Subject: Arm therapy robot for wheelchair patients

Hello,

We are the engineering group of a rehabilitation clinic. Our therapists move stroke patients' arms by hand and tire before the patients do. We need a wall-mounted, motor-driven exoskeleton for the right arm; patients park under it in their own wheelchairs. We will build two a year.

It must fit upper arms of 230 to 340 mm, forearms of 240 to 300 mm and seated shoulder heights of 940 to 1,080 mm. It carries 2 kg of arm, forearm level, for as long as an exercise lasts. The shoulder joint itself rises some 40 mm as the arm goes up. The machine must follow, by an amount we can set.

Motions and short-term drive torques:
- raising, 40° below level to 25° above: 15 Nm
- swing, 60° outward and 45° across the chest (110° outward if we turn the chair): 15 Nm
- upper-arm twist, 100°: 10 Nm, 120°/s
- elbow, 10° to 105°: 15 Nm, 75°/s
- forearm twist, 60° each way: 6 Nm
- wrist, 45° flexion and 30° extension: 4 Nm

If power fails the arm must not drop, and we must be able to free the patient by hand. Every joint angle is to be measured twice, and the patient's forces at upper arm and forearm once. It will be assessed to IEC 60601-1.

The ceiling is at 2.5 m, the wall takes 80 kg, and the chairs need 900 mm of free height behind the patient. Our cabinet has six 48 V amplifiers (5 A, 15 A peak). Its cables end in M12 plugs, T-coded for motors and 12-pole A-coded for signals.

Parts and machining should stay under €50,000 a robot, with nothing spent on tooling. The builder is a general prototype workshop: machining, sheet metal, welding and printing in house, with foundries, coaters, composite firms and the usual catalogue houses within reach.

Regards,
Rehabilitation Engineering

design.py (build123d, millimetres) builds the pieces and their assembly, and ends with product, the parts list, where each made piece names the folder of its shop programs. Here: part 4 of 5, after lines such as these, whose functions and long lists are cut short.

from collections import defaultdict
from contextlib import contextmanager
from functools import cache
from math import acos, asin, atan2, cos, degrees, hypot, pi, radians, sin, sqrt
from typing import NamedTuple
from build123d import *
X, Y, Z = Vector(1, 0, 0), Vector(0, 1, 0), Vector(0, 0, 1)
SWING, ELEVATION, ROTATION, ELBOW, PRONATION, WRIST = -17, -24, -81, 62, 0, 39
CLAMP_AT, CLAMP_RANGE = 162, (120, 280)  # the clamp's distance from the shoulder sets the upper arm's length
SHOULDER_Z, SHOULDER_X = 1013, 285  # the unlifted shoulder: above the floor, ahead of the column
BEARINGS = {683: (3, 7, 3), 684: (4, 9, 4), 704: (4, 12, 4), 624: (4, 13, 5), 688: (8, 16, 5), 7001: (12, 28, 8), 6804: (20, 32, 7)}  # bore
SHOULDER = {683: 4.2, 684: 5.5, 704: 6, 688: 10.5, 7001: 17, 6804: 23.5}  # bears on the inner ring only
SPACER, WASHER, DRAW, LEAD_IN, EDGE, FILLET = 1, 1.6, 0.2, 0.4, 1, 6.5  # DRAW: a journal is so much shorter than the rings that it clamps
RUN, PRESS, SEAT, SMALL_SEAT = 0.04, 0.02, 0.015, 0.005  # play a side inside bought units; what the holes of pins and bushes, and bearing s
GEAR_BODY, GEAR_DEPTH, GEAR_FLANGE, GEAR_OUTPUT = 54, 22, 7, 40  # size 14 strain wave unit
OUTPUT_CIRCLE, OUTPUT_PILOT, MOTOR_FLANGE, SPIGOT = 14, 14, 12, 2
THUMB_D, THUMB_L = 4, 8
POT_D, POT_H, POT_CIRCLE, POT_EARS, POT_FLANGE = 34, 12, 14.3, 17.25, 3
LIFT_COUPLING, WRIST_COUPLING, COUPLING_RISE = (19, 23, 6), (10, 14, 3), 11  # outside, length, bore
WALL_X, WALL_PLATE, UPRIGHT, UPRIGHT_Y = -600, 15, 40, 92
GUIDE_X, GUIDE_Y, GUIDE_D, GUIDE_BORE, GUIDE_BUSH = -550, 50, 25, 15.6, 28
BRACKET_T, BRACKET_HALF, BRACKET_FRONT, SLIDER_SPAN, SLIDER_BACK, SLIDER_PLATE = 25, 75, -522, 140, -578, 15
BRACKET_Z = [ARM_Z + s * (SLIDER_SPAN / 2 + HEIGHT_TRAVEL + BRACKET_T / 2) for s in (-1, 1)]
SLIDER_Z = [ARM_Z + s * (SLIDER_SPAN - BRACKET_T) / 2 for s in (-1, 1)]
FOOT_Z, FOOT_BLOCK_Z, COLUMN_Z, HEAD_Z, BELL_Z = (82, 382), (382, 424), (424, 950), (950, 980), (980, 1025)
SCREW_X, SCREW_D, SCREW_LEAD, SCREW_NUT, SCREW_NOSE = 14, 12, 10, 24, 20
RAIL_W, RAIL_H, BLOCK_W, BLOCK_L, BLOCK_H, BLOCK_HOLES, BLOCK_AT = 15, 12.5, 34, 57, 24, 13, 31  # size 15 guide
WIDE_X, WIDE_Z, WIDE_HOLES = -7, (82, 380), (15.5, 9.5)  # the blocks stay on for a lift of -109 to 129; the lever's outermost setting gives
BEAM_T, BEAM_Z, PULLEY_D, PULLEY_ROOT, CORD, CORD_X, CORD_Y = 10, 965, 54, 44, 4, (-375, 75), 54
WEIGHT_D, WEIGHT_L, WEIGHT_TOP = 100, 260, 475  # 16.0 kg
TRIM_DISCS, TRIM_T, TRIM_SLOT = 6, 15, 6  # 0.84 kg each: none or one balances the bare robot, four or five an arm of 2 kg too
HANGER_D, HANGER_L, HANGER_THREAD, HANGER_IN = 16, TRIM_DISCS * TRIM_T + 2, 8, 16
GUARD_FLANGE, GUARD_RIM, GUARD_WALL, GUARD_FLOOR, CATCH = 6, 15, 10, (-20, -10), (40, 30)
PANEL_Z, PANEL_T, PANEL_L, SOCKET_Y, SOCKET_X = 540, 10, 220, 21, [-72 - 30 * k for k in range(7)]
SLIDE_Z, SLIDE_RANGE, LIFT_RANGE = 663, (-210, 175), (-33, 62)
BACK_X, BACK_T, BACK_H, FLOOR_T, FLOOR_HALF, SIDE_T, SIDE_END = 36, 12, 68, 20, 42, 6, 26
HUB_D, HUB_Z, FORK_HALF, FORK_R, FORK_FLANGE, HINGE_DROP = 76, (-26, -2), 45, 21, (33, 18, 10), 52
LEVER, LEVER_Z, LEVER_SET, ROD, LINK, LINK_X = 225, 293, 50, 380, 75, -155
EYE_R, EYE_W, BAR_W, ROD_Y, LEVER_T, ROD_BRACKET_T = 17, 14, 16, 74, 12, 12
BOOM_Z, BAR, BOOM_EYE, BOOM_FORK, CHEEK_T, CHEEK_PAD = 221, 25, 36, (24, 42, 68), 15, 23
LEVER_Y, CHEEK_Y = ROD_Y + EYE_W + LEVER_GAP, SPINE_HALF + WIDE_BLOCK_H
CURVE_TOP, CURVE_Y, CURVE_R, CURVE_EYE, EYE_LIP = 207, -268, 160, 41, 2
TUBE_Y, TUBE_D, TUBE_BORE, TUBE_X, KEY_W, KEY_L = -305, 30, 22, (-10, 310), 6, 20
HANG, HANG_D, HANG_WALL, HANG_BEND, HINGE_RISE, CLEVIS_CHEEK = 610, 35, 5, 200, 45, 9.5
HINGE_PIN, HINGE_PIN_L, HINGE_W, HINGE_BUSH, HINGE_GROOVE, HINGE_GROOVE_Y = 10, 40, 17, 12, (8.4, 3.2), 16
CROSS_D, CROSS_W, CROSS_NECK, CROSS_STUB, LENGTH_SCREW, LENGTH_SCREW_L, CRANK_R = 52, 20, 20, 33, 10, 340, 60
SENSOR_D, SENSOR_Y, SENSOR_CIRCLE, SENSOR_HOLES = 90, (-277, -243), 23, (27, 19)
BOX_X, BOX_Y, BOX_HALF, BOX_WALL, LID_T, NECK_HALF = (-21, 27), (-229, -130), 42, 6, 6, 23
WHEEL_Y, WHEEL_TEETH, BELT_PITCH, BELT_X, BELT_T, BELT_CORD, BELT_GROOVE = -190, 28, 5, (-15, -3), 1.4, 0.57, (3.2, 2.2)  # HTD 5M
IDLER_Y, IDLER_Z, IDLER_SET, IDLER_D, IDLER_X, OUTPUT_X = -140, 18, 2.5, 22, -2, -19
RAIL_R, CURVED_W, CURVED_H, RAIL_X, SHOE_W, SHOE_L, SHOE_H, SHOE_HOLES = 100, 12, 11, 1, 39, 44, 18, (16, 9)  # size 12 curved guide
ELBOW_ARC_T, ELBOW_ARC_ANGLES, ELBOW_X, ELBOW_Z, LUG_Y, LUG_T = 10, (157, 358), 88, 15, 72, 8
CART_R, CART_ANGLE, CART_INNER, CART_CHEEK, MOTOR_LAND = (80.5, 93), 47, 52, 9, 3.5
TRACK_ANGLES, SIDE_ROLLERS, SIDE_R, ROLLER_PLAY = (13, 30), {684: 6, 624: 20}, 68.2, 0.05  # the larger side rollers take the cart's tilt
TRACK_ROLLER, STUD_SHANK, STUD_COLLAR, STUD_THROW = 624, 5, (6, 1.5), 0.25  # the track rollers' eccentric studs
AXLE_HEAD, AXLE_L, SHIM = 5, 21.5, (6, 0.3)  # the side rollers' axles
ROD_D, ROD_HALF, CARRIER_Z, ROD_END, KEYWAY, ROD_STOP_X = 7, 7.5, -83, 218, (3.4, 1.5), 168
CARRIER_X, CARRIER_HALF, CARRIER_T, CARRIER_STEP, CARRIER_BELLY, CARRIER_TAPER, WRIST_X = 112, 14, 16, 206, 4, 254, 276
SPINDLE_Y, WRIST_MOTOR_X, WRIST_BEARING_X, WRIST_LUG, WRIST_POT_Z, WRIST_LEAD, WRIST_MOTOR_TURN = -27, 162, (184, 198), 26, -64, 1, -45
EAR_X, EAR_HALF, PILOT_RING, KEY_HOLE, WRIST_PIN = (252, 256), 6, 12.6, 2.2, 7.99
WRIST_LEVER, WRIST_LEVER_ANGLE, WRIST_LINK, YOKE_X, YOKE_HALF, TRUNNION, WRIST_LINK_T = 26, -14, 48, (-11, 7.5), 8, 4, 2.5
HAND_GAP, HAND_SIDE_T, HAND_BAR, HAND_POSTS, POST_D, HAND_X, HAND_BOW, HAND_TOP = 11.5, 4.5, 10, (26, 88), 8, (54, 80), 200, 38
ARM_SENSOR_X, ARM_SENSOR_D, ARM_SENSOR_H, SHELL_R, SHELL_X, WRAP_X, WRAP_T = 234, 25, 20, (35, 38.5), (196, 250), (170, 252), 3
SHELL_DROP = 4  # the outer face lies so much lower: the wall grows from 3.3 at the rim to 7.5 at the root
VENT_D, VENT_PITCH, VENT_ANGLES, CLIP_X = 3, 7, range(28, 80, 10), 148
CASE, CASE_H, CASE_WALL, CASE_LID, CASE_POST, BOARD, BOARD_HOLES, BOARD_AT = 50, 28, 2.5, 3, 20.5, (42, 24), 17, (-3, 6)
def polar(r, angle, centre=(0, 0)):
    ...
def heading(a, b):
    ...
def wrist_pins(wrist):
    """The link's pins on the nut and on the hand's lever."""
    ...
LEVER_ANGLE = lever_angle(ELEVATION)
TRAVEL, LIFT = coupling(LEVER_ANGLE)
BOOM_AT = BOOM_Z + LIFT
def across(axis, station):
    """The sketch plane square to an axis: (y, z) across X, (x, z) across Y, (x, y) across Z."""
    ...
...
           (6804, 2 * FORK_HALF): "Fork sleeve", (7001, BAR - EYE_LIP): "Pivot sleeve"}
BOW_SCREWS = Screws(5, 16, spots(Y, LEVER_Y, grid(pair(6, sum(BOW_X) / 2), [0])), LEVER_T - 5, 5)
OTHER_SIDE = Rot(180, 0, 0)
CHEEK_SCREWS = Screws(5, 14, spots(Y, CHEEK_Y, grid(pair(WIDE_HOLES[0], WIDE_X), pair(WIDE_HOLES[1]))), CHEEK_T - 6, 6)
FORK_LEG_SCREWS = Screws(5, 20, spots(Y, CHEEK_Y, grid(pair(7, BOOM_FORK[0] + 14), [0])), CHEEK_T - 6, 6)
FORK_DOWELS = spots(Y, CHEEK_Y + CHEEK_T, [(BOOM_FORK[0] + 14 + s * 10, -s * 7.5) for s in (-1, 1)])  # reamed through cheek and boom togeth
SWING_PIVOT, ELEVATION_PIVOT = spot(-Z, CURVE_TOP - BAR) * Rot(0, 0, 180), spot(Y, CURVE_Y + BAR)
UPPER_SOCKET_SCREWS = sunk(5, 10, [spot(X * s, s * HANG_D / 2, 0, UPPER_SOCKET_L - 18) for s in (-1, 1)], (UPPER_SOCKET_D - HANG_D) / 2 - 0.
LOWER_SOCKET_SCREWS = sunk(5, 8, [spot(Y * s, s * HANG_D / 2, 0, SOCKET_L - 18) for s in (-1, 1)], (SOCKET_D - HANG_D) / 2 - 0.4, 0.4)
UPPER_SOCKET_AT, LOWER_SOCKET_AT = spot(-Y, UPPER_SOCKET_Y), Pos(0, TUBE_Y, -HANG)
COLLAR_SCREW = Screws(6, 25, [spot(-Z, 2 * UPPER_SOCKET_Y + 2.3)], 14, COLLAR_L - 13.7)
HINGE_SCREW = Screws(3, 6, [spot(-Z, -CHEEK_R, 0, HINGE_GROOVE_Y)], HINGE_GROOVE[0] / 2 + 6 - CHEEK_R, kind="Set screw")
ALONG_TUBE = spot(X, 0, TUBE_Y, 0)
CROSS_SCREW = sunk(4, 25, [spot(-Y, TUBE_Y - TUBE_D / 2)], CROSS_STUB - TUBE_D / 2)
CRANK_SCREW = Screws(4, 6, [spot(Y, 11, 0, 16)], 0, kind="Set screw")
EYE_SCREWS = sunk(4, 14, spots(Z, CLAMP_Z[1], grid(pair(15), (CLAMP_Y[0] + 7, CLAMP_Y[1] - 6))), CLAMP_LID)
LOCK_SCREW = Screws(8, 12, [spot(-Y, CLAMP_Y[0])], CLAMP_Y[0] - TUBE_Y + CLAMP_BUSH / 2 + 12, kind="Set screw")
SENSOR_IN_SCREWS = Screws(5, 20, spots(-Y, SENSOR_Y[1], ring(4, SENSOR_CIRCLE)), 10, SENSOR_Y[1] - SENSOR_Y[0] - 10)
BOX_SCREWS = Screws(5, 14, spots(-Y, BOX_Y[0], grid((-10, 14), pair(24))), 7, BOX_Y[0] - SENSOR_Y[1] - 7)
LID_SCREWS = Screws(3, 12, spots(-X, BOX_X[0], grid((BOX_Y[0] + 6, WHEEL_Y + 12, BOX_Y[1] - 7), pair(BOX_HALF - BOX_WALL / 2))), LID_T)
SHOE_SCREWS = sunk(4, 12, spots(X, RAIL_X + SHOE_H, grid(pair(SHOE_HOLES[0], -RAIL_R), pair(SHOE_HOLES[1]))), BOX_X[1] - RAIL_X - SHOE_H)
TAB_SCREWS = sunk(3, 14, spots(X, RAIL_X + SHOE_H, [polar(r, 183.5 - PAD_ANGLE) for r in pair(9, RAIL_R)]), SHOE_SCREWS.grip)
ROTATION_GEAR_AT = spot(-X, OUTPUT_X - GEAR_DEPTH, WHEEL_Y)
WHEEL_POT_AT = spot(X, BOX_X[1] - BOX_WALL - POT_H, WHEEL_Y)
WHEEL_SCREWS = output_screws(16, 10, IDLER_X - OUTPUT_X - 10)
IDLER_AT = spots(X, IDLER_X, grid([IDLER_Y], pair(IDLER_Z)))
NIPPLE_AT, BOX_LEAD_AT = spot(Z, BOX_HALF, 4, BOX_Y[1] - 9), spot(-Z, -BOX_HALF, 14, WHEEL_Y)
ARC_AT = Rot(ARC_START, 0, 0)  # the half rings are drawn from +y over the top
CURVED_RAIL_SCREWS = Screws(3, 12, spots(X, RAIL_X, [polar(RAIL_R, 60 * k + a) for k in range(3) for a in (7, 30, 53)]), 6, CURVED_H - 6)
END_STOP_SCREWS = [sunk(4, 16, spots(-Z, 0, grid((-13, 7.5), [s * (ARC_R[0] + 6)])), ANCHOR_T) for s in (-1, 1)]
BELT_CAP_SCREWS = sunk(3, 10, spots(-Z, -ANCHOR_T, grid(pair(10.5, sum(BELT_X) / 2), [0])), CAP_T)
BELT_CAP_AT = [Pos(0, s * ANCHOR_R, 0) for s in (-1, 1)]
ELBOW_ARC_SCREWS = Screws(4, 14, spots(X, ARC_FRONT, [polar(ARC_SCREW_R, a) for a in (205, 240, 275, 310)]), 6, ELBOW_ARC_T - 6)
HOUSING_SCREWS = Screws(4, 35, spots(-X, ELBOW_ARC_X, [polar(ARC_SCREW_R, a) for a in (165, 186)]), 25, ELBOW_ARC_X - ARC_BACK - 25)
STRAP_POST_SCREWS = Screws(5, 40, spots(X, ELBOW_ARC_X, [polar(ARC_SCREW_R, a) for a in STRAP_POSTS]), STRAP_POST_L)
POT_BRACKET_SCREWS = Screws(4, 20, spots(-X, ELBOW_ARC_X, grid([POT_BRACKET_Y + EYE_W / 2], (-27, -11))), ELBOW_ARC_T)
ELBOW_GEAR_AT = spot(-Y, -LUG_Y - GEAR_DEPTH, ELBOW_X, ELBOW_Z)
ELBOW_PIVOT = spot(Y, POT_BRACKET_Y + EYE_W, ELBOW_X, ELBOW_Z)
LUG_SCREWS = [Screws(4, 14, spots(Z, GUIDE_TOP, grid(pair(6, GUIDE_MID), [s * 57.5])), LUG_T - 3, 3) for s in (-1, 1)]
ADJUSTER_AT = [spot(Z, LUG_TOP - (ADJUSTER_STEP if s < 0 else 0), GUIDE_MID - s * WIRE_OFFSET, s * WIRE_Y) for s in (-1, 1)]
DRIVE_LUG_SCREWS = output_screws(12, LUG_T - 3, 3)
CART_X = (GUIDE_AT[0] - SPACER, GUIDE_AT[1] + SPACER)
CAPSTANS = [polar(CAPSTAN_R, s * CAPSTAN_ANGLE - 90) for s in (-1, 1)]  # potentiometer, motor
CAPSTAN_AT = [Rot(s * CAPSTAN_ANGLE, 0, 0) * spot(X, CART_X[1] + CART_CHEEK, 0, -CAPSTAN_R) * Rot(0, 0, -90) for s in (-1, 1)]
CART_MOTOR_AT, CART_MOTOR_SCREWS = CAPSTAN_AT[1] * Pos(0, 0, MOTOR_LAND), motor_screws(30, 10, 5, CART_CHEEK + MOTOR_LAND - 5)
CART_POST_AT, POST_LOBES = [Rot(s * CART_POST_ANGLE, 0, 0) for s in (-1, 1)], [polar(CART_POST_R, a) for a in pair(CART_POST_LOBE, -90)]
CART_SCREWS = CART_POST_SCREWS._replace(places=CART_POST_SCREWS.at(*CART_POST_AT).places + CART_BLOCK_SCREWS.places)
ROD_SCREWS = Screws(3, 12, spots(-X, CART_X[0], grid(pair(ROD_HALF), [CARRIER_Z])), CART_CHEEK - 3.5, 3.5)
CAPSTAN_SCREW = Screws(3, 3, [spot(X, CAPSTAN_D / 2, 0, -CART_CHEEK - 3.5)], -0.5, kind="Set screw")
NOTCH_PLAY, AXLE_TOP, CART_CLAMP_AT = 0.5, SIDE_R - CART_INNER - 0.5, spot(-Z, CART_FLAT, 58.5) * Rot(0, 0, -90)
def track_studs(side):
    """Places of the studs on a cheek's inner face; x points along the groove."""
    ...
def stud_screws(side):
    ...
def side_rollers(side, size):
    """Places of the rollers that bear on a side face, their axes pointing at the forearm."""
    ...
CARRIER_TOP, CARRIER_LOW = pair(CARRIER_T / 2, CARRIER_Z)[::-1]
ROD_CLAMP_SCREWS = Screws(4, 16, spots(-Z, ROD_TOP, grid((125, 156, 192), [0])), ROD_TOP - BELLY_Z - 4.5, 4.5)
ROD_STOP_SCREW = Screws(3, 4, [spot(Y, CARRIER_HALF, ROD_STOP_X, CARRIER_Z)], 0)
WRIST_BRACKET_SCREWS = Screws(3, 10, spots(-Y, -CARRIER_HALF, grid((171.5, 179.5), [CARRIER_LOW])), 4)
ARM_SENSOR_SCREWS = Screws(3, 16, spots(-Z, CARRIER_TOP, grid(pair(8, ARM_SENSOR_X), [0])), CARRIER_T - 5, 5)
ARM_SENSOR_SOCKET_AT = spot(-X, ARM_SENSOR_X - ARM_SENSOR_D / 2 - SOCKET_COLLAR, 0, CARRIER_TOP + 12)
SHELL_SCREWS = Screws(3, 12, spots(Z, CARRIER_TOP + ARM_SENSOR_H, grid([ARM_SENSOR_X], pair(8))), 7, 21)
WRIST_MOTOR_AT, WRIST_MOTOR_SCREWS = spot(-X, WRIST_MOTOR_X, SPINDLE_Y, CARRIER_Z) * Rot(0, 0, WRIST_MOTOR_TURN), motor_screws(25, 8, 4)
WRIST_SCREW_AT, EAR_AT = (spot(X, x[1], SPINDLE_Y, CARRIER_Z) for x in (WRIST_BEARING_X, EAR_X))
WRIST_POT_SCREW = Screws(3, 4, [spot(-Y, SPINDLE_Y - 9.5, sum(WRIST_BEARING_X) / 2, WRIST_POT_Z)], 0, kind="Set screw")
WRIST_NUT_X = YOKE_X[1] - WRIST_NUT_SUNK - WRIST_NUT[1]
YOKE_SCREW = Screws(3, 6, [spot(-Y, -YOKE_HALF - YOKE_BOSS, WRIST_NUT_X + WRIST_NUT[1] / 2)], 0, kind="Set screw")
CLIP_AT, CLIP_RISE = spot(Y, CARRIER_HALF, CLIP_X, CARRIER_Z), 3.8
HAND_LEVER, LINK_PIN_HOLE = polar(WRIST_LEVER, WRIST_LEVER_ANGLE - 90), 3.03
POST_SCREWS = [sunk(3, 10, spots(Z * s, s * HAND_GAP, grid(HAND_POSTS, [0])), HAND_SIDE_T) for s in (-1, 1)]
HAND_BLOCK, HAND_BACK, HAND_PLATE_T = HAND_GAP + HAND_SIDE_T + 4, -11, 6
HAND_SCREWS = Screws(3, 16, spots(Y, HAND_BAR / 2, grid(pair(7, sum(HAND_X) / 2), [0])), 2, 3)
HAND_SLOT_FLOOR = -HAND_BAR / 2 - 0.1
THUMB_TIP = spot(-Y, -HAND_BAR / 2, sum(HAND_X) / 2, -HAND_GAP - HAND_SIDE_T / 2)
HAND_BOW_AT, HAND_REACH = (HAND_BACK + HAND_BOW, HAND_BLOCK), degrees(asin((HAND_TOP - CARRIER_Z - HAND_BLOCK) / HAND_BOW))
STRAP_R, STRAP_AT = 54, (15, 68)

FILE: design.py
@made("Wrist link", STEEL, material="stainless steel 304")
def make_wrist_link():
    bow, half = 40, 3
    centre = (WRIST_LINK / 2, sqrt(bow ** 2 - (WRIST_LINK / 2) ** 2))
    with BuildPart() as part:
        with BuildSketch() as sketch:
            add(sector(pair(half, bow), [heading(centre, (x, 0)) for x in (0, WRIST_LINK)], centre))
            with Locations((0, 0), (WRIST_LINK, 0)):
                Circle(4.5)
            fillet(corners(sketch, inside=True), 3.5)
        extrude(amount=WRIST_LINK_T)
        bore(spot(Z, WRIST_LINK_T), TRUNNION, WRIST_LINK_T)
        bore(spot(Z, WRIST_LINK_T, WRIST_LINK), 3 - PRESS, WRIST_LINK_T)
    return part.part


@made("Outer hand frame", BARE, -1)
@made("Inner hand frame", BARE, 1)
def make_hand_frame(side):
    outer = spot(Z * side, side * (HAND_GAP + HAND_SIDE_T))
    with BuildPart() as part:
        with BuildSketch(across(Z, side * HAND_GAP)) as sketch:
            add(hull((0, 0), HAND_BAR / 2, (HAND_POSTS[1], 0), HAND_BAR / 2))
            add(hull((0, 0), 8, HAND_LEVER, 5))
            fillet(corners(sketch, inside=True), 8)
        extrude(amount=side * HAND_SIDE_T)
        boss(spot(Z * -side, side * HAND_GAP), SHOULDER[688], HAND_GAP - CARRIER_T / 2)
        bore(outer, WRIST_PIN - PRESS, HAND_GAP + HAND_SIDE_T)  # the pin is tight here, and a push fit in the bearings
        bore(spot(Z * side, side * (HAND_GAP + HAND_SIDE_T), *HAND_LEVER), LINK_PIN_HOLE, HAND_SIDE_T)
        clear(POST_SCREWS[side > 0])
    return part.part


@made("Hand post", BARE)
def make_hand_post():
    with BuildPart() as part:
        boss(spot(Z, -HAND_GAP), POST_D, 2 * HAND_GAP)
        for screws in POST_SCREWS:
            tap_for(screws._replace(places=[Pos(-HAND_POSTS[0], 0, 0) * screws.places[0]]))
    return part.part


@made("Hand plate", RED)
def make_hand_plate():
    """Its block slides on the hand frame, where a thumb screw locks it; the palm lies on the bowed, slotted plate."""
    with BuildPart() as part:
        with BuildSketch(across(X, HAND_X[0])) as sketch:
            add(sector((HAND_BOW - HAND_PLATE_T, HAND_BOW), (180 - HAND_REACH, 180), HAND_BOW_AT))
            add(plate((HAND_BACK, HAND_BAR / 2), pair(HAND_BLOCK)))
            fillet(corners(sketch, inside=True), FILLET)
        extrude(amount=HAND_X[1] - HAND_X[0])
        for s in (-1, 1):
            block(HAND_X, (HAND_SLOT_FLOOR, HAND_BAR / 2), pair(HAND_SIDE_T / 2 + 0.04, s * (HAND_GAP + HAND_SIDE_T / 2)), CUT)
        with BuildSketch(Plane.XZ), Locations([(sum(HAND_X) / 2, HAND_BLOCK + 11 + 5.5 * k) for k in range(16)]):
            SlotOverall(16, 3.2)
        extrude(amount=40, both=True, mode=CUT)
        tap_for(HAND_SCREWS, through=HAND_BAR / 2 - HAND_BACK)
        tap(THUMB_TIP * Pos(0, 0, -HAND_BAR / 2 - HAND_BACK), THUMB_D, HAND_SLOT_FLOOR - HAND_BACK, blind=False)
    return part.part


@made("Hand clamp", RED)
def make_hand_clamp():
    with BuildPart() as part:
        with BuildSketch(across(Y, HAND_BAR / 2)):
            add(plate(HAND_X, pair(HAND_BLOCK), 2))
        extrude(amount=5, dir=Y)
        clear(HAND_SCREWS)
    return part.part


@bought("Thumb screw", "knurled thumb screw DIN 464 M4x8, burnished", "blackened steel", THUMB_D, THUMB_L, 16, 6, 3.5, grams=8, material="steel")
@bought("Slide catch", "knurled thumb screw DIN 464 M5x16, burnished", "blackened steel", SLIDE_CATCH_D, 16, 20, 7.5, 4, grams=17, material="steel")
def make_thumb_screw(d, length, head, neck, grip):
    """One presses the outer bar of the hand frame against the hand clamp; two hold the guard's door. The larger one is the slide's catch."""
    under, top = length + neck, length + neck + grip
    with BuildPart() as part:
        revolve(lathe((0, 0), (d - 1, 0), (d, 0.5), (d, length), (head / 2, length), (head / 2, under), (head, under), (head, top), (0, top)), Axis.Z)
        with Locations((0, 0, under)), PolarLocations(head / 2, 30):
            Box(0.6, 0.7, grip, align=UP, mode=CUT)
        thread(Pos(0, 0, length), d, length, male=True)
    return part.part


@bought("Hand strap", "padded hook-and-loop strap 26 x 2", "black fabric", grams=10, material="fabric", flexible=True)
def make_hand_strap():
    """Runs behind the plate, on the side away from the palm, and closes over the back of the hand."""
    thick, under = 2, HAND_BOW - HAND_PLATE_T
    with BuildPart() as part:
        with BuildSketch(across(X, HAND_X[0])):
            add(sector((under - thick, under), (179 - HAND_REACH, 176), HAND_BOW_AT))
            add(sector((STRAP_R, STRAP_R + thick), (83, 238), STRAP_AT))
            add(sector((under - thick, HAND_BOW + 1), (179 - HAND_REACH, 179.8 - HAND_REACH), HAND_BOW_AT))
        extrude(amount=HAND_X[1] - HAND_X[0])
    return part.part


@bought("Forearm force sensor", "six-axis force and torque sensor 25 mm, 250 N 6 Nm", BLUE, grams=60)
def make_forearm_force_sensor():
    with BuildPart() as part:
        boss(spot(Z, CARRIER_TOP, ARM_SENSOR_X), ARM_SENSOR_D, ARM_SENSOR_H)
        chamfer(part.edges().filter_by(GeomType.CIRCLE), 0.5)
        tap_for(ARM_SENSOR_SCREWS)
        tap_for(SHELL_SCREWS)
        small_sockets(ARM_SENSOR_SOCKET_AT)
    return part.part


@made("Forearm shell", BLACK, material="PA12")
def make_forearm_shell():
    """A perforated half shell; the wrap closes it on forearms of every size."""
    rows = range(SHELL_X[0] + 6, SHELL_X[1] - 3, VENT_PITCH)
    with BuildPart() as part:
        with BuildSketch(across(X, SHELL_X[0])) as sketch:
            add(disc(2 * SHELL_R[1], (0, -SHELL_DROP)))
            Circle(SHELL_R[0], mode=CUT)
            add(plate(pair(2 * SHELL_R[1]), (0, SHELL_R[1])), mode=CUT)
            fillet(sketch.vertices(), 1.2)
        extrude(amount=SHELL_X[1] - SHELL_X[0])
        boss(spot(Z, CARRIER_TOP + ARM_SENSOR_H, ARM_SENSOR_X), ARM_SENSOR_D + 2, 28)
        bore(spot(X, SHELL_X[1]), 2 * SHELL_R[0], SHELL_X[1] - SHELL_X[0])
        bore([Rot(s * a, 0, 0) * spot(Z, 1 - SHELL_R[0], x) for x in rows for a in VENT_ANGLES for s in (-1, 1)], VENT_D, SHELL_R[1] + SHELL_DROP - SHELL_R[0] + 1)
        clear(SHELL_SCREWS)
    return part.part


# ---- Connector boxes; their floor is z = 0, the motor lies under it along y

CASE_SOCKET_AT = spot(Y, CASE / 2, 0, 17)
CASE_LID_AT = spots(Z, CASE_H + CASE_LID, grid(pair(CASE_POST), pair(CASE_POST)))
BOARD_PLACE = Pos(0, *BOARD_AT)
BOARD_T, BAND_W, BAND_T, BAND_EAR = 1.6, 14, 3, 6


def band_screw(motor):
    return Screws(3, 20, [spot(X, -BAND_EAR - 1, 0, -motor - BAND_T - 4.5)], 2 * BAND_EAR + 2)


@made("Elbow connector box", BLACK, 35, material="PA12")
@made("Forearm connector box", BLACK, 30, material="PA12")
def make_connector_box(motor):
    """A slit band clamps it to the motor."""
    inner, centre = CASE - 2 * CASE_WALL, -motor / 2
    with BuildPart() as part:
        with BuildSketch():
            RectangleRounded(CASE, CASE, 3)
        extrude(amount=CASE_H)
        with BuildSketch(across(Z, CASE_WALL)):
            Rectangle(inner, inner)
            with GridLocations(2 * CASE_POST + 1, 2 * CASE_POST + 1, 2, 2):
                RectangleRounded(7, 7, 2, mode=CUT)
        extrude(amount=CASE_H, mode=CUT)
        with BuildSketch(Plane.XZ):
            add(disc(motor + 2 * BAND_T, (0, centre)))
            add(plate(pair(12), (centre, 0)))
            add(plate(pair(BAND_EAR + 1), (-motor - BAND_T - 9, centre), 2))
            add(plate(pair(motor), (0, motor)), mode=CUT)
            add(disc(motor, (0, centre - 0.02)), mode=CUT)
            add(plate(pair(1), (-2 * motor, centre)), mode=CUT)
        extrude(amount=BAND_W / 2, both=True)
        posts = [BOARD_PLACE * Pos(x, 0, 0) for x in pair(BOARD_HOLES)]
        boss([flipped(post) for post in posts], 5.5, BOARD_AT[1] - 1)
        bore(posts, 1.7, BOARD_AT[1] - 0.9)
        bore([p * Pos(0, 0, -CASE_LID) for p in CASE_LID_AT], 1.7, 7)
        bore(CASE_SOCKET_AT, 12.4, CASE_WALL)
        block(pair(15), (-CASE / 2, CASE_WALL - CASE / 2), (CASE_H - 5, CASE_H), CUT)  # way out for the ribbon and the potentiometer's lead
        clear(band_screw(motor))
    return part.part


@made("Connector box lid", BLACK, material="PA12")
def make_connector_box_lid():
    with BuildPart() as part:
        with BuildSketch(across(Z, CASE_H)):
            RectangleRounded(CASE, CASE, 3)
        extrude(amount=CASE_LID)
        chamfer(rim(part, Z, CASE_H + CASE_LID), 0.6)
        bore(CASE_LID_AT, 2.5, CASE_LID)
        bore(CASE_LID_AT, 4.7, 1.5)
    return part.part


@made("Sensor board", "green", material="FR4")
def make_sensor_board():
    """Gathers an axis's encoder and potentiometer for one cable, and buffers the wiper"""
    with BuildPart() as part:
        with BuildSketch():
            Rectangle(*BOARD)
            with GridLocations(2 * BOARD_HOLES, 0, 2, 1):
                Circle(1.35, mode=CUT)
        extrude(amount=BOARD_T)
    return part.part


# ---- The links in the pose

def turned_up(angle):
    return Rot(0, -angle, 0)


COLUMN_FRAME = Pos(-SHOULDER_X, 0, SHOULDER_Z)
SLIDE_FRAME = COLUMN_FRAME * Pos(0, 0, SLIDE_Z + TRAVEL)
FORK_FRAME = SLIDE_FRAME * Pos(SHOULDER_X, 0, 0) * Rot(0, 0, SWING)
BOOM_FRAME = COLUMN_FRAME * Pos(0, 0, BOOM_AT)
LEVER_FRAME = COLUMN_FRAME * Pos(-LEVER, 0, LEVER_Z) * turned_up(LEVER_ANGLE)
ROD_FOOT, LINK_HEAD = (polar(r, LEVER_ANGLE, (-LEVER, LEVER_Z)) for r in (LEVER, LEVER_SET))
ROD_FRAME = COLUMN_FRAME * Pos(ROD_FOOT[0], 0, ROD_FOOT[1]) * turned_up(heading(ROD_FOOT, (0, SLIDE_Z + TRAVEL + FLOOR_T / 2)))
LINK_FRAME = COLUMN_FRAME * Pos(LINK_HEAD[0], 0, LINK_HEAD[1]) * turned_up(heading(LINK_HEAD, (LINK_X, BOOM_AT)))
SHOULDER_FRAME = Pos(0, 0, SHOULDER_Z + LIFT) * Rot(0, 0, SWING)
TUBE_FRAME = SHOULDER_FRAME * turned_up(ELEVATION)
CLAMP_FRAME = TUBE_FRAME * Pos(CLAMP_AT, 0, 0)
HANG_FRAME = FORK_FRAME * Pos(0, 0, -HINGE_DROP) * turned_up(degrees(asin(polar(HINGE_RISE, ELEVATION + 90, polar(CLAMP_AT, ELEVATION))[0] / HANG)))
ARC_FRAME = CLAMP_FRAME * Rot(ROTATION, 0, 0)
ELBOW_FRAME = ARC_FRAME * Pos(ELBOW_X, 0, ELBOW_Z) * turned_up(ELBOW)
CART_FRAME = ELBOW_FRAME * Rot(PRONATION, 0, 0)
NUT_PIN, LEVER_PIN = wrist_pins(WRIST)
YOKE_FRAME = CART_FRAME * Pos(*NUT_PIN, CARRIER_Z)
WRIST_LINK_FRAME = YOKE_FRAME * Rot(0, 0, heading(NUT_PIN, LEVER_PIN))
HAND_FRAME = CART_FRAME * Pos(WRIST_X, 0, CARRIER_Z) * Rot(0, 0, WRIST)
ELBOW_CASE_AT = ARC_FRAME * Pos(ELBOW_X, -162, ELBOW_Z) * Rot(180, 0, 0) * Rot(0, 8, 0) * Pos(0, 0, 35 / 2)
FOREARM_CASE_AT = CART_FRAME * Pos(128, *CAPSTANS[1]) * Rot(253, 0, 0) * Rot(0, 0, 90) * Pos(0, 0, 30 / 2)


# ---- Order of assembly. Pivot pins, roller axles, hangers, eye screws, set screws and the screws in gear outputs go in with thread locker.

places, bodies, joins, benches = defaultdict(list), defaultdict(list), [], [[]]


def point(frame, *xyz):
    return tuple((frame * Pos(*xyz) if xyz else frame).position)


def direction(frame, way=Z):
    return tuple((frame * Pos(way)).position - frame.position)


def enter(name, body, place):
    places[name].append(place)
    bodies[body].append(copy := f"{name}-{len(places[name])}")
    return copy


def step(copies, frame, way, travel):
    benches[-1].append({"put": copies, "from": direction(frame, way), "travel": travel} if way else {"put": copies})
    return copies


def put(name, body, place, way=None, travel=60):
    """One copy, which comes along a way of its own frame."""
    return step([enter(name, body, place)], place, way, travel)[0]


def put_unit(parts, place, way=None, travel=60):
    """The parts (name, body, place if it differs) of one bought unit."""
    return step([enter(name, body, own[0] if own else place) for name, body, *own in parts], place, way, travel)


@contextmanager
def aside(name, frame, way, travel=100):
    benches.append([])
    yield
    steps = benches.pop()
    benches[-1].append({"group": name, "steps": steps})
    step([f"@{name}"], frame, way, travel)


def fasten(screws, body, frame):
    name = f"{screws.kind} M{screws.d}x{screws.length}"
    standard = {"Screw": "ISO4762", "Sunk screw": "ISO10642", "Set screw": "ISO4026"}[screws.kind]
    bought(name, f"{standard} M{screws.d}x{screws.length}", STEEL, screws.d, screws.length, screws.kind)(make_screw)
    for k, head in enumerate(frame * head for head in screws.heads()):
        copy, last = enter(name, body, head), benches[-1][-1]
        if k and (Vector(last["from"]) - Vector(direction(head))).length < 1e-6:
            last["put"].append(copy)
        else:
            step([copy], head, Z, screws.length + screws.sink + 2)


def fasten_rail(screws, body, frame, blocks, push):
    """The blocks are run aside for the screws that they cover."""
    def covered(place):
        return any(((frame * place).position - Vector(centre)).length < 40 for centre in blocks.values())

    for hidden in (False, True):
        fasten(screws._replace(places=[place for place in screws.places if covered(place) == hidden]), body, frame)
    benches[-1][-1]["aside"] = dict.fromkeys(blocks, direction(frame, push))


def bearing(size, face, seat, inner_body, deeper=0):
    """A ball bearing pressed in flush with a face."""
    width = BEARINGS[size][2]
    body = next(name for name, copies in bodies.items() if seat in copies)
    outer, inner = put_unit([(f"Outer ring {size}", body), (f"Inner ring {size}", inner_body)], face * Pos(0, 0, -width), Z, width + 2 + deeper)
    joins.append([outer, seat, "press"])
    return inner


def floating_bearing(size, shoulder, shaft, outer_body):
    """A ball bearing pressed onto a shaft, up to its shoulder, on the bench; the outer ring later slides into its seat."""
    body = next(name for name, copies in bodies.items() if shaft in copies)
    _, inner = put_unit([(f"Outer ring {size}", outer_body), (f"Inner ring {size}", body)], shoulder, Z, BEARINGS[size][2] + 2)
    joins.append([inner, shaft, "press"])


def bearings(size, face, width, seat, inner_body):
    """A pair in an eye. The inner rings have a sleeve between them, but for the wrist screw's, which are preloaded."""
    first, depth = bearing(size, face, seat, inner_body), BEARINGS[size][2]
    if (size, width) in SLEEVES:
        put(SLEEVES[size, width], inner_body, flipped(face, depth), Z, width)
    return [first, bearing(size, flipped(face, width), seat, inner_body)]


def motor(d, body, rotor_body, place, screws):
    stator, rotor, _ = put_unit([(f"Stator {d}", body), (f"Rotor {d}", rotor_body), (f"Encoder {d}", body)], place, Z, 30)
    fasten(screws, body, place)
    return stator, rotor


def gear(axis, body, output_body, place):
    return put_unit([(f"{axis} gear case", body), (f"{axis} flexspline", output_body), (f"{axis} wave generator", f"{axis.lower()} rotor")], place, Z, 30)


def gear_motor(axis, d, body, place):
    with aside(f"{axis.lower()} motor", place, Z, 30):
        put(f"{axis} motor flange", body, place)
        parts = motor(d, body, f"{axis.lower()} rotor", place * Pos(0, 0, GEAR_FLANGE + MOTOR_FLANGE), flange_screws(d))
    fasten(gear_screws(GEARS[axis][1]), body, place)
    joins.append([parts[1], f"{axis} wave generator-1", "glue"])
    return parts


def pivot(name, body, face, travel=45):
    """The pin is a push fit in the inner rings, and clamps them."""
    put(name, body, face, Z, travel)


def slot_stud(body, face, grip):
    pivot("Slot stud", body, face)
    put("Washer M6", body, flipped(face, grip), Z, 20)
    put("Lock nut M6", body, flipped(face, grip + WASHER), Z, 20)


def pot(body, wiper_body, face):
    put_unit([("Pot", body), ("Pot wiper", wiper_body)], face, Z, 20)
    fasten(pot_screws(Pos()), body, face)


def connector_box(name, plug, body, place, d, stator):
    with aside(name.lower(), place, Y if d == 35 else -Y, 90):
        box = put(name, body, place)
        put("Round socket", body, place * CASE_SOCKET_AT, Z, 20)
        put("Socket nut", body, flipped(place * CASE_SOCKET_AT, CASE_WALL), Z, 10)
        put("Sensor board", body, place * BOARD_PLACE, Z, 40)
        for x in pair(BOARD_HOLES):
            put("Tapping screw", body, place * BOARD_PLACE * Pos(x, 0, BOARD_T), Z, 30)
        put("Connector box lid", body, place, Z, 20)
        for head in CASE_LID_AT:
            put("Tapping screw", body, place * head * Pos(0, 0, -1.5), Z, 12)
    fasten(band_screw(d), body, place)
    put("Nut M3", body, flipped(place * band_screw(d).places[0]), Z, 10)
    joins.append([box, stator, "clamp"])
    put(plug, body, place * CASE_SOCKET_AT, Z, 20)


def build_adjuster():
    at = COLUMN_FRAME

    def bracket(z, inner):
        with aside(f"wall bracket {z:.0f}", at, Z if inner < 0 else X, 60):
            copy = put("Wall bracket", "frame", at * Pos(0, 0, z))
            joins.append([put("Screw bush", "frame", at * spot(Z * inner, z + inner * BRACKET_T / 2, GUIDE_X), Z, 25), copy, "press"])
        fasten(BRACKET_SCREWS, "frame", at * Pos(0, 0, z))

    def slider(z):
        copy = put("Slider", "column", at * Pos(0, 0, z))
        for y in pair(GUIDE_Y):
            joins.append([put("Guide bush", "column", at * Pos(GUIDE_X, y, z - BRACKET_T / 2), Z, 30), copy, "press"])

    put("Wall plate", "frame", at)
    bracket(BRACKET_Z[0], 1)
    for y in pair(GUIDE_Y):
        put("Guide shaft", "frame", at * Pos(GUIDE_X, y, WALL_Z[0]), Z, 420)
    fasten(SHAFT_SCREWS, "frame", at * Pos(0, 0, BRACKET_Z[0]))
    with aside("lower slider", at, Z, 300):
        slider(SLIDER_Z[0])
    with aside("upper slider", at, Z, 450):
        slider(SLIDER_Z[1])
        put_unit([("Height screw", "height screw"), ("Height nut", "column", at * Pos(0, 0, SLIDER_Z[1]))], at * Pos(GUIDE_X, 0, 0), -Z, 200)
        fasten(HEIGHT_NUT_SCREWS, "column", at * Pos(0, 0, SLIDER_Z[1]))
        put("Thrust collar", "height screw", collar := at * Pos(GUIDE_X, 0, THRUST_Z), -Z, 70)
        fasten(THRUST_SCREW, "height screw", collar)
    bracket(BRACKET_Z[1], -1)
    fasten(SHAFT_SCREWS, "frame", at * Pos(0, 0, BRACKET_Z[1]))
    wheel = at * Pos(GUIDE_X, 0, WALL_Z[0] - 0.5)
    put("Handwheel", "height screw", wheel, -Z, 30)
    fasten(HANDWHEEL_SCREW, "height screw", wheel)


def build_frame():
    at = COLUMN_FRAME
    step([enter("Upright", "frame", at * Pos(WALL_X - UPRIGHT / 2, y, -SHOULDER_Z)) for y in pair(UPRIGHT_Y)], at, None, 0)
    for place in UPRIGHT_SCREWS.places:
        put("Slot nut", "frame", at * place, Y, 420)
    with aside("height adjuster", at, X):
        build_adjuster()
    fasten(UPRIGHT_SCREWS, "frame", at)
    with aside("frame arm", at, X):
        put("Frame arm", "column", at)
        for place in GUARD_HEAD_SCREWS.places:
            put("Slot nut", "column", at * GUARD_AT * place, Y, 200)
        put("Slider plate", "column", at, -X)
        fasten(ARM_SCREWS[0], "column", at)
        put("Spine", "column", at, X)
        fasten(ARM_SCREWS[1], "column", at)
        put("Socket panel", "column", at, -X)
        fasten(PANEL_SCREWS, "column", at)
        for lead, place in PANEL_SOCKETS.items():
            put("Power socket" if "power" in lead else "Round socket", "column", at * spot(Z, PANEL_Z + PANEL_T / 2, *place), Z, 20)
    fasten(SLIDER_SCREWS.at(*[Pos(0, 0, z) for z in SLIDER_Z]), "column", at)

def build_column():
    at = COLUMN_FRAME
    put("Column foot", "column", at, X)
    fasten(FOOT_SCREWS, "column", at)
    with aside("foot block", at, X):
        foot = put("Foot block", "column", at)
        joins.extend([put("Lower buffer", "column", at * spot(-Z, FOOT_BLOCK_Z[1], *place), -Z, 10), foot, "glue"] for place in BUFFERS)
    fasten(END_SCREWS[0], "column", at)
    put("Column", "column", at, X, 100)
    blocks = [at * SLIDE_RAIL_AT * Pos(SLIDE_Z + TRAVEL + z - COLUMN_Z[0] - 2, 0, 0) for z in pair(BLOCK_AT, CARRIAGE_MID)]
    _, *runners = put_unit([("Slide rail", "column"), *[("Slide block", "slide", place) for place in blocks]], at * SLIDE_RAIL_AT, Z, 100)
    fasten_rail(SLIDE_RAIL_SCREWS, "column", at * SLIDE_RAIL_AT, dict(zip(runners, map(point, blocks))), X * 150)
    put("Carriage", "slide", SLIDE_FRAME, X, 80)
    fasten(CARRIAGE_SCREWS, "slide", SLIDE_FRAME)
    with aside("lift screw", at, Z, 600):
        spindle, _ = put_unit([("Lift screw", "lift screw"), ("Lift nut", "slide", SLIDE_FRAME * spot(Z, CARRIAGE_MID + 8, SCREW_X))], at * Pos(SCREW_X, 0, 0))
        floating_bearing(688, at * spot(-Z, FOOT_BLOCK_Z[1], SCREW_X), spindle, "column")
    top = at * spot(Z, HEAD_Z[1], SCREW_X)
    with aside("head block", at, Z):
        bearings(688, top, HEAD_Z[1] - HEAD_Z[0], put("Head block", "column", at), "lift screw")
        for place in spots(Z, HEAD_Z[0], BUFFERS):
            put("Upper buffer", "column", at * place, -Z, 15)
    fasten(END_SCREWS[1], "column", at)
    put("Spacer ring", "lift screw", top, Z, 30)
    put("Lock nut M8", "lift screw", top * Pos(0, 0, SPACER), Z, 30)
    bellows = put("Lift coupling", "lift screw", top * Pos(0, 0, COUPLING_RISE), Z, 30)
    with aside("lift motor", at, Z):
        put("Motor bell", "column", at)
        _, rotor = motor(40, "column", "lift screw", at * LIFT_MOTOR_AT, LIFT_MOTOR_SCREWS)
    joins.extend([bellows, shaft, "clamp"] for shaft in ("Lift screw-1", rotor))
    fasten(BELL_SCREWS, "column", at)
    put("Column cover", "column", at, X)
    for screws in COVER_SCREWS:
        fasten(screws, "column", at)
    beam = put("Pulley beam", "column", at, Y)
    fasten(BEAM_SCREWS, "column", at)
    joins.extend([put("Dowel 4x32", "column", at * flipped(place), Z, 20), beam, "press"] for place in KEEPERS_AT)
    for body, place in zip(("rear pulley", "front pulley"), PULLEY_AT):
        with aside(body, at, Y):
            bearings(688, at * place, EYE_W, put("Cord pulley", body, at * place), "column")
        pivot("Pivot pin", "column", at * place)


def build_slide():
    at, gear_at = SLIDE_FRAME, FORK_FRAME * Pos(0, 0, FLOOR_T)
    put("Cantilever back", "slide", at, X)
    with aside("cantilever", at, X):
        put("Cantilever floor", "slide", at)
        for k, (name, way) in enumerate((("Right", -Y), ("Left", Y))):
            put(f"{name} cantilever side", "slide", at, way)
            fasten(SIDE_SCREWS[k], "slide", at)
            with aside(f"{name.lower()} rod bracket", at, way, 60):
                put("Rod bracket", "slide", at if k else at * Pos(0, 0, FLOOR_T) * OTHER_SIDE)
                for place in CORD_EYES_AT * k:
                    put("Eye screw", "slide", at * place, Z, 20)
            fasten(ROD_BRACKET_SCREWS[k], "slide", at)
        put_unit([("Swing gear case", "slide", at * SWING_GEAR_AT), ("Swing flexspline", "fork"), ("Swing wave generator", "swing rotor", at * SWING_GEAR_AT)], gear_at, Z)
        gear_motor("Swing", 35, "slide", at * SWING_GEAR_AT)
        put("Swing hub", "fork", FORK_FRAME, -Z)
        fasten(HUB_SCREWS, "fork", gear_at)
        fasten(HUB_STOPS, "fork", FORK_FRAME)
        put("Swing stop", "slide", at, -Z)
        fasten(STOP_SCREWS, "slide", at)
        with aside("swing fork", at, -Z):
            bearings(6804, FORK_FRAME * spot(Y, FORK_HALF, 0, -HINGE_DROP), 2 * FORK_HALF, put("Swing fork", "fork", FORK_FRAME), "hanging tube")
        fasten(FORK_SCREWS, "fork", FORK_FRAME)
    for screws in SIDE_BACK_SCREWS:
        fasten(screws, "slide", at)
    put("Slide catch", "slide", at * SLIDE_CATCH_AT, Z, 20)


def build_counterweight():
    at = COLUMN_FRAME * GUARD_AT
    put("Guard head", "column", at, -Z)
    fasten(GUARD_HEAD_SCREWS, "column", at)
    with aside("weight guard", at, -Z):
        put("Guard floor", "column", at)
        put("Catch buffer", "column", at * spot(-Z, GUARD_FLOOR[1]), -Z, 20)
        put("Weight guard", "column", at, -Y, 100)
        fasten(GUARD_SCREWS[0], "column", at)
    fasten(GUARD_SCREWS[1], "column", at)
    with aside("counterweight", at, Y, 150):
        under = put("Counterweight", "counterweight", WEIGHT_AT)
        for place in HANGERS_AT:
            put("Hanger", "counterweight", WEIGHT_AT * place, Z, 30)
            put("Eye screw", "counterweight", WEIGHT_AT * place * Pos(0, 0, HANGER_L), Z, 20)
        for k in range(TRIM_DISCS):
            joins.append([upper := put("Trim disc", "counterweight", WEIGHT_AT * Pos(0, 0, k * TRIM_T), Z, HANGER_L + 20), under, "rests"])
            under = upper
    put("Guard door", "column", at, Y)
    for screws in DOOR_SCREWS:
        put("Thumb screw", "column", at * screws.heads(-THUMB_L)[0], Z, 12)


WEIGHT_AT = COLUMN_FRAME * Pos(CORD_X[0], CORD_Y, WEIGHT_TOP - TRAVEL)
SIDES = {"right": (-1, OTHER_SIDE), "left": (1, Pos())}


def build_coupling():
    at = COLUMN_FRAME
    for rail, (s, side) in zip(BOOM_RAIL_AT, SIDES.values()):
        place = at * rail * Pos(BOOM_AT - WIDE_Z[0], 0, 0)
        _, runner = put_unit([("Boom rail", "column"), ("Boom block", "boom", place)], at * rail, Z)
        fasten_rail(WIDE_RAIL_SCREWS, "column", at * rail, {runner: point(place)}, X * 100)
        put("Boom cheek", "boom", BOOM_FRAME * side, Y)
        fasten(CHEEK_SCREWS, "boom", BOOM_FRAME * side)
    boom = put("Boom", "boom", BOOM_FRAME, X)
    joins.extend([put("Dowel 4x24", "boom", BOOM_FRAME * side * place * Pos(0, 0, -24), Z, 30), boom, "press"] for _, side in SIDES.values() for place in FORK_DOWELS)
    fasten(FORK_LEG_SCREWS.at(Pos(), OTHER_SIDE), "boom", BOOM_FRAME)
    with aside("pivot arm", at, -X):
        bearings(688, at * spot(Y, BAR / 2, -LEVER, LEVER_Z), BAR, put("Pivot arm", "column", at), "lever")
    fasten(PIVOT_ARM_SCREWS, "column", at)
    put("Lever bow", "lever", LEVER_FRAME, -X)
    for s in (-1, 1):
        step([enter("Spacer ring", "lever", LEVER_FRAME * spot(Y * s, s * BAR / 2))], LEVER_FRAME, Z, 40)
    put("Lever pin", "lever", LEVER_FRAME * spot(-Y, -BAR / 2 - SPACER - CLEVIS_CHEEK), Z, 60)
    for name, (s, side) in SIDES.items():
        out, far = Y * s, s * (ROD_Y + EYE_W)
        with aside(f"{name} lever", at, out):
            put("Lever side", "lever", LEVER_FRAME * side)
            with aside(f"{name} rod", at, -out):
                rod = put(f"{name.capitalize()} rod", f"{name} rod", ROD_FRAME)
                for x, body in ((0, "lever"), (ROD, "slide")):
                    bearings(688, ROD_FRAME * spot(out, far, x), EYE_W, rod, body)
            pivot("Pivot pin", "lever", LEVER_FRAME * spot(-out, s * ROD_Y, LEVER))
            put("Link spacer", "lever", LEVER_FRAME * spot(out, far + s * SPACER, LEVER_SET), -Z, 20)
            put("Spacer ring", "lever", LEVER_FRAME * spot(out, far, LEVER_SET), -Z, 20)
            with aside(f"{name} link", at, -out):
                link = put("Short link", f"{name} link", LINK_FRAME * Pos(0, s * (ROD_Y + EYE_W / 2), 0))
                for x, body in ((0, "lever"), (LINK, "boom")):
                    bearings(688, LINK_FRAME * spot(out, far, x), EYE_W, link, body)
            slot_stud("lever", LEVER_FRAME * spot(-out, s * ROD_Y, LEVER_SET), LEVER_Y + LEVER_T - ROD_Y)
        fasten(BOW_SCREWS, "lever", LEVER_FRAME * side)
        pivot("Pivot pin", "slide", SLIDE_FRAME * spot(out, far, 0, FLOOR_T / 2))
        pivot("Pivot pin", "boom", BOOM_FRAME * spot(out, far, LINK_X))


def build_shoulder():
    at, width = SHOULDER_FRAME, BEARINGS[7001][2]

    def stack(face, seat, inner_body):
        deep = face * Pos(0, 0, EYE_LIP + width - BAR)
        bearing(7001, deep, seat, inner_body, BAR)
        put("Bearing spacer", "curved arm", deep, Z, BAR)
        put("Pivot sleeve", inner_body, deep, Z, BAR)
        put("Pivot washer", inner_body, face * Pos(0, 0, -BAR), -Z, 10)
        bearing(7001, face, seat, inner_body)

    with aside("curved arm", at, -Z):
        arm = put("Curved arm", "curved arm", at)
        stack(at * SWING_PIVOT, arm, "boom")
        stack(at * ELEVATION_PIVOT, arm, "upper arm tube")
    pivot("Boom pin", "boom", at * SWING_PIVOT, 70)
    put("Boom nut", "boom", BOOM_FRAME * Pos(SHOULDER_X, 0, BAR / 2), Z, 20)
    pot("curved arm", "boom", at * SWING_PIVOT)
    for name, body, place, eye in (("Boom pad", "boom", BOOM_FRAME * Pos(SHOULDER_X, 0, 0), "Boom-1"), ("Eye pad", "curved arm", at * Pos(0, 0, CURVE_TOP - BAR / 2) * Rot(0, 0, 90), arm)):
        benches[-1].append({"put": [pad := enter(name, body, place)], "in_place": "wound"})
        joins.append([pad, eye, "glue"])
    hang, socket = HANG_FRAME, HANG_FRAME * UPPER_SOCKET_AT
    with aside("hanging tube", hang, -Y, 120):
        put("Hanging tube", "hanging tube", hang)
        put("Upper socket", "hanging tube", socket, -Z)
        fasten(UPPER_SOCKET_SCREWS, "hanging tube", socket)
        put("Lower socket", "hanging tube", hang * LOWER_SOCKET_AT, -Z)
        fasten(LOWER_SOCKET_SCREWS, "hanging tube", hang * LOWER_SOCKET_AT)
    put("Hinge collar", "hanging tube", hang * spot(Y, FORK_HALF), Z)
    fasten(COLLAR_SCREW, "hanging tube", socket)
    tube, clamp, axis = TUBE_FRAME, CLAMP_FRAME, TUBE_FRAME * ALONG_TUBE
    with aside("upper arm tube", hang, -Z):
        joins.append([put("Upper arm tube", "upper arm tube", tube), put("Cross piece", "upper arm tube", tube, -X), "glue"])  # retaining compound
        with aside("length screw", tube, -X, 340):
            put("Length screw", "crank", flipped(axis * Pos(0, 0, TUBE_X[0] - 23)))
            for x in (0.05, 5.05):
                put("Thin nut M10", "crank", axis * Pos(0, 0, CROSS_W / 2 + x), Z, 300)
            put("Length nut", "clamp", clamp * Pos(0, TUBE_Y, 0), X, 170)
        put("Thrust plug", "upper arm tube", axis * Pos(0, 0, TUBE_X[0]), -Z)
        fasten(CROSS_SCREW, "upper arm tube", tube)
        put_unit([("Crank hub", "crank"), ("Crank", "crank arm")], CRANK_AT, Z)
        fasten(CRANK_SCREW, "crank", CRANK_AT)
        with aside("clamp", tube, X, 190):
            housing = put("Clamp block", "clamp", clamp)
            joins.append([put("Clamp bush", "clamp", clamp * Pos(0, TUBE_Y, 0), X), housing, "press"])
        put("Clamp key", "clamp", clamp * Pos(0, TUBE_Y, 0), Z, 30)
        with aside("hinge eye", clamp, Z):
            eye = put("Hinge eye", "clamp", clamp)
            joins.extend([put("Hinge bush", "clamp", clamp * spot(Y * s, TUBE_Y + s * HINGE_W / 2, 0, HINGE_RISE), Z, 10), eye, "press"] for s in (-1, 1))
        fasten(EYE_SCREWS, "clamp", clamp)
        fasten(LOCK_SCREW, "clamp", clamp)
        joins.append([put("Tube cap", "upper arm tube", axis * Pos(0, 0, TUBE_X[1]), Z), "Upper arm tube-1", "glue"])
    benches[-1][-1] = {"put": ["@upper arm tube"], "path": [direction(tube, -X * 10), direction(hang, -Z * 100)]}
    pivot("Elevation pin", "upper arm tube", at * ELEVATION_PIVOT, 60)
    pot("curved arm", "upper arm tube", at * ELEVATION_PIVOT)
    put("Hinge pin", "hanging tube", hang * LOWER_SOCKET_AT * spot(-Y, 0), Z, 60)
    fasten(HINGE_SCREW, "hanging tube", hang * LOWER_SOCKET_AT)


CRANK_AT = flipped(TUBE_FRAME * ALONG_TUBE * Pos(0, 0, TUBE_X[0] - 2.05)) * ABOUT


def build_pulley_box():
    at, gear_at = CLAMP_FRAME, CLAMP_FRAME * ROTATION_GEAR_AT
    put("Pulley box", "clamp", at)
    put("Sensor flange", "clamp", at * spot(Y, SENSOR_Y[1]), -Z)
    fasten(BOX_SCREWS, "clamp", at)
    put("Main force sensor", "clamp", at * spot(Y, SENSOR_Y[0]), -Z)
    fasten(SENSOR_IN_SCREWS, "clamp", at)
    put_unit([("Wheel pot", "clamp"), ("Wheel pot wiper", "wheel")], at * WHEEL_POT_AT, -Z, 70)
    fasten(wheel_pot_screws(flipped(WHEEL_POT_AT, -POT_H)), "clamp", at)
    with aside("rotation drive", at, -X):
        put("Box lid", "clamp", at)
        gear("Rotation", "clamp", "wheel", gear_at)
        gear_motor("Rotation", 40, "clamp", gear_at)
        put("Toothed wheel", "wheel", flipped(gear_at, GEAR_DEPTH), Z)
        fasten(WHEEL_SCREWS, "wheel", gear_at)
        for body, place in zip(("lower idler", "upper idler"), IDLER_AT):
            put("Washer M6", "clamp", at * place * Pos(0, 0, -EYE_W - SPACER - WASHER), Z, 20)
            put("Spacer ring", "clamp", at * place * Pos(0, 0, -EYE_W - SPACER), Z, 20)
            with aside(body, at, X):
                bearings(688, at * place, EYE_W, put("Idler", body, at * place), "clamp")
            slot_stud("clamp", at * place, IDLER_X - BOX_X[0] + LID_T)
    fasten(LID_SCREWS, "clamp", at)
    put("Grease nipple", "clamp", at * NIPPLE_AT, Z, 20)
    joins.append([put("Grommet", "clamp", at * BOX_LEAD_AT, Z, 15), "Pulley box-1", "press"])
    put("Stop tab", "clamp", at, -X, 20)
    fasten(TAB_SCREWS, "clamp", at)


def build_elbow():
    at, half_ring, gear_at = ARC_FRAME, ARC_FRAME * ARC_AT, ARC_FRAME * ELBOW_GEAR_AT
    with aside("carrier arc", at, -X, 10):
        put("Carrier arc", "arc", half_ring)
        _, shoe = put_unit([("Curved rail", "arc"), ("Rail shoe", "clamp", CLAMP_FRAME)], half_ring, X)
        past_end = direction(half_ring.inverse() * CLAMP_FRAME, Z * 150)  # the block runs round to the rail's end, not straight
        fasten_rail(CURVED_RAIL_SCREWS, "arc", half_ring, {shoe: point(CLAMP_FRAME, 0, -RAIL_R, 0)}, Vector(past_end))
        for name, screws in zip(("Lower end stop", "Upper end stop"), END_STOP_SCREWS):
            put(name, "arc", half_ring, -Z, 20)
            fasten(screws, "arc", half_ring)
    benches[-1][-1] = {"put": ["@carrier arc"], "path": [direction(at, -X * 5), direction(CLAMP_FRAME, Y * 150)]}
    fasten(SHOE_SCREWS, "clamp", CLAMP_FRAME)
    ends = [enter("Belt end", "arc", half_ring * end) for end in (Pos(), Pos(sum(BELT_X), 0, 0) * Rot(0, 0, 180))]
    benches[-1].append({"put": [enter("Belt", "clamp", CLAMP_FRAME), *ends], "in_place": "threaded"})
    for place in BELT_CAP_AT:
        put("Belt cap", "arc", half_ring * place, -Z, 20)
        fasten(BELT_CAP_SCREWS, "arc", half_ring * place)
    put("Elbow arc", "arc", at, X)
    fasten(ELBOW_ARC_SCREWS, "arc", at)
    straps = put_unit([(name, "arc") for name in ("Buckle strap", "Cuff strap", "Cuff buckle")], at, X)
    for place, strap in zip(STRAP_POST_SCREWS.places, straps):  # each end is looped round its post
        joins.append([strap, put("Strap post", "arc", at * place, Z, 40), "tie"])
    fasten(STRAP_POST_SCREWS, "arc", at)
    with aside("elbow drive", at, X):
        put("Elbow housing", "arc", at)
        put_unit([("Elbow gear case", "arc"), ("Elbow flexspline", "forearm guide", ELBOW_OUTPUT_AT), ("Elbow wave generator", "elbow rotor")], gear_at, Z, 30)
        stator, _ = gear_motor("Elbow", 35, "arc", gear_at)
        connector_box("Elbow connector box", "Angled plug", "arc", ELBOW_CASE_AT, 35, stator)
    fasten(HOUSING_SCREWS, "arc", at)
    with aside("forearm", at, Y, 6):
        build_forearm()
    benches[-1][-1] = {"put": ["@forearm"], "path": [direction(at, Y * 3), direction(ELBOW_FRAME, X * 120)]}
    fasten(DRIVE_LUG_SCREWS, "forearm guide", ELBOW_OUTPUT_AT)
    with aside("pot bracket", at, Y):
        bearings(688, at * ELBOW_PIVOT, EYE_W, put("Pot bracket", "arc", at), "forearm guide")
    fasten(POT_BRACKET_SCREWS, "arc", at)
    pivot("Pivot pin", "forearm guide", at * ELBOW_PIVOT)
    pot("arc", "forearm guide", at * ELBOW_PIVOT)
    # The padding holds by hook-and-loop tape, and peels off for washing; only the tape is glued
    tape = put("Cuff tape", "arc", at, -X, 90)
    joins.extend([tape, other, "glue"] for other in ("Carrier arc-1", put("Upper arm cuff", "arc", at, -X, 90)))


ELBOW_OUTPUT_AT = ELBOW_FRAME * spot(-Y, -LUG_Y - GEAR_DEPTH)


def build_forearm():
    guide, at = ELBOW_FRAME, CART_FRAME
    put("Forearm guide", "forearm guide", guide)
    for k, name in enumerate(("Drive lug", "Pivot lug")):
        put(name, "forearm guide", guide, Z)
        fasten(LUG_SCREWS[k], "forearm guide", guide)
        put("Cable adjuster", "forearm guide", guide * ADJUSTER_AT[k], Z, 10)

    def rollers(side, cheek):
        for size, name in zip(SIDE_ROLLERS, ("Side roller", "Outer side roller")):
            half = BEARINGS[size][2] / 2
            for place in side_rollers(side, size):
                for part, z in (("Roller shim", -half - SHIM[1]), (name, -half), ("Roller shim", half)):
                    put(part, "cart", at * place * Pos(0, 0, z), X * -side, 15)
                joins.append([put("Roller axle", "cart", at * place * Pos(0, 0, AXLE_TOP), Z, 25), cheek, "glue"])  # thread locker
        for place in track_studs(side):
            stud = put("Roller stud", "cart", at * place, Z, 15)
            joins.append([put("Track roller", "cart", at * place * Pos(STUD_THROW, 0, STUD_COLLAR[1]), Z, 10), stud, "glue"])  # retaining compound
        fasten(stud_screws(side), "cart", at)

    with aside("cart", at, X, 60):
        front = put("Front cart cheek", "cart", at)
        stator, _ = motor(30, "cart", "capstan", at * CART_MOTOR_AT, CART_MOTOR_SCREWS)
        rollers(1, front)
        put_unit([("Cart pot", "cart"), ("Cart pot shaft", "pot drum")], at * CAPSTAN_AT[0], Z, 30)
        for body, place in zip(("pot drum", "capstan"), CAPSTAN_AT):
            with aside(body, at * place, -Z, 30):
                floating_bearing(684, at * flipped(place, CART_X[1] + CART_CHEEK - CART_X[0]), put("Capstan", body, at * place), "cart")
            fasten(CAPSTAN_SCREW, body, at * place)
        connector_box("Forearm connector box", "Straight plug", "cart", FOREARM_CASE_AT, 30, stator)
        put("Cart block", "cart", at, -X)
        for place in CART_POST_AT:
            put("Cart post", "cart", at * place, -X)
        for y, turn in zip(pair(ROD_HALF), (180, 0)):
            put("Forearm rod", "cart", at * spot(X, CART_X[0], y, CARRIER_Z) * Rot(0, 0, turn), Z)
    with aside("rear cart cheek", at, -X, 20):
        rollers(-1, put("Rear cart cheek", "cart", at))
    fasten(CART_SCREWS, "cart", at)
    fasten(ROD_SCREWS, "cart", at)
    with aside("forearm carrier", at, X, 150):
        build_wrist()
    fasten(ROD_STOP_SCREW, "carrier", at)
    joins.append([put("Guide pad", "forearm guide", guide, -X, 100), "Forearm guide-1", "glue"])

def build_wrist():
    at, hand, screw_at = CART_FRAME, HAND_FRAME, CART_FRAME * WRIST_SCREW_AT
    carrier = put("Forearm carrier", "carrier", at)
    bearings(688, at * spot(Z, CARRIER_TOP, WRIST_X), CARRIER_T, carrier, "hand frame")
    bearing(683, at * EAR_AT, carrier, "wrist screw")
    put("Rod clamp", "carrier", at, Z, 20)  # left slack until the carrier is on its rods
    fasten(ROD_CLAMP_SCREWS, "carrier", at)
    joins.append([put("Cable clip", "carrier", at * CLIP_AT, Z, 10), carrier, "glue"])
    with aside("wrist drive", at, -Y):
        bracket = put("Wrist bracket", "carrier", at)
        bearings(704, screw_at, WRIST_BEARING_X[1] - WRIST_BEARING_X[0], bracket, "wrist screw")
        with aside("wrist screw", at, X, 30):
            put("Nut yoke", "wrist nut", YOKE_FRAME)
            put_unit([("Wrist screw", "wrist screw"), ("Wrist nut", "wrist nut", YOKE_FRAME * spot(X, WRIST_NUT_X))], screw_at, Z, 80)
            fasten(YOKE_SCREW, "wrist nut", YOKE_FRAME)
        behind = at * spot(-X, WRIST_BEARING_X[0], SPINDLE_Y, CARRIER_Z)
        put("Bearing nut", "wrist screw", behind, Z, 30)
        bellows = put("Wrist coupling", "wrist screw", behind * Pos(0, 0, 3.5), Z, 30)
        joins.append([put("Pilot ring", "carrier", flipped(at * WRIST_MOTOR_AT), -Z, 10), bracket, "glue"])  # retaining compound
        _, rotor = motor(25, "carrier", "wrist screw", at * WRIST_MOTOR_AT, WRIST_MOTOR_SCREWS)
        for copy, way in zip(benches[-1].pop()["put"], (Z, -Z)):  # the motor's screws come in through the gap
            benches[-1].append({"put": [copy], "path": [direction(at, X * 9), direction(at, way * 30)]})
        joins.extend([bellows, shaft, "clamp"] for shaft in ("Wrist screw-1", rotor))
    benches[-1][-1] = {"put": ["@wrist drive"], "path": [direction(at, -X * 5), direction(at, -Y * 40)]}
    fasten(WRIST_BRACKET_SCREWS, "carrier", at)
    links = [put("Wrist link", "wrist links", WRIST_LINK_FRAME * Pos(0, 0, s * (YOKE_HALF + 0.3 + WRIST_LINK_T / 2) - WRIST_LINK_T / 2), Z * s, 10) for s in (-1, 1)]
    arm = YOKE_FRAME * spot(X, YOKE_X[0] + 4, 0, WRIST_POT_Z - CARRIER_Z)
    put_unit([("Wrist pot", "carrier"), ("Wrist pot rod", "wrist nut", arm * Pos(0, 0, 3))], at * spot(X, WRIST_BEARING_X[1], SPINDLE_Y, WRIST_POT_Z), -Z, 110)
    fasten(WRIST_POT_SCREW, "carrier", at)
    put("Nut M3", "wrist nut", arm, Z, 10)
    frames = [put("Outer hand frame", "hand frame", hand, -Z, 20)]
    for x in HAND_POSTS:
        put("Hand post", "hand frame", hand * Pos(x, 0, 0), Z, 30)
    frames.append(put("Inner hand frame", "hand frame", hand, Z, 20))
    for screws in POST_SCREWS:
        fasten(screws, "hand frame", hand)
    hinge = put("Dowel 8x32", "hand frame", hand * Pos(0, 0, -16), -Z, 40)
    pin = put("Dowel 3x32", "wrist links", hand * Pos(*HAND_LEVER, -16), -Z, 40)
    joins.extend([[hinge, other, "press"] for other in frames] + [[pin, link, "press"] for link in links])
    palm = put("Hand plate", "hand plate", hand, -Y, 30)
    put("Hand clamp", "hand plate", hand, Y, 20)
    fasten(HAND_SCREWS, "hand plate", hand)
    put("Thumb screw", "hand plate", hand * THUMB_TIP, Z, 12)
    joins.append([put("Hand strap", "hand plate", hand, X, 40), palm, "glue"])
    put("Forearm force sensor", "carrier", at, Z, 20)
    fasten(ARM_SENSOR_SCREWS, "carrier", at)
    shell = put("Forearm shell", "carrier", at, Z, 20)
    fasten(SHELL_SCREWS, "carrier", at)
    joins.extend([put(name, "carrier", at * Pos(0, 0, z), -X, 90), shell, "glue"] for name, z in (("Forearm liner", 0), ("Forearm wrap", -SHELL_DROP)))


# ---- Cables. A route is a list of (body, point); the leads that share one lie side by side in it

LEAD_D, THIN_D, RIBBON_D, RIBBON_CORES, BUNDLE_R, TAPE_W, TIE_REACH = 6, 4, 2, 5, 12, 18, 25
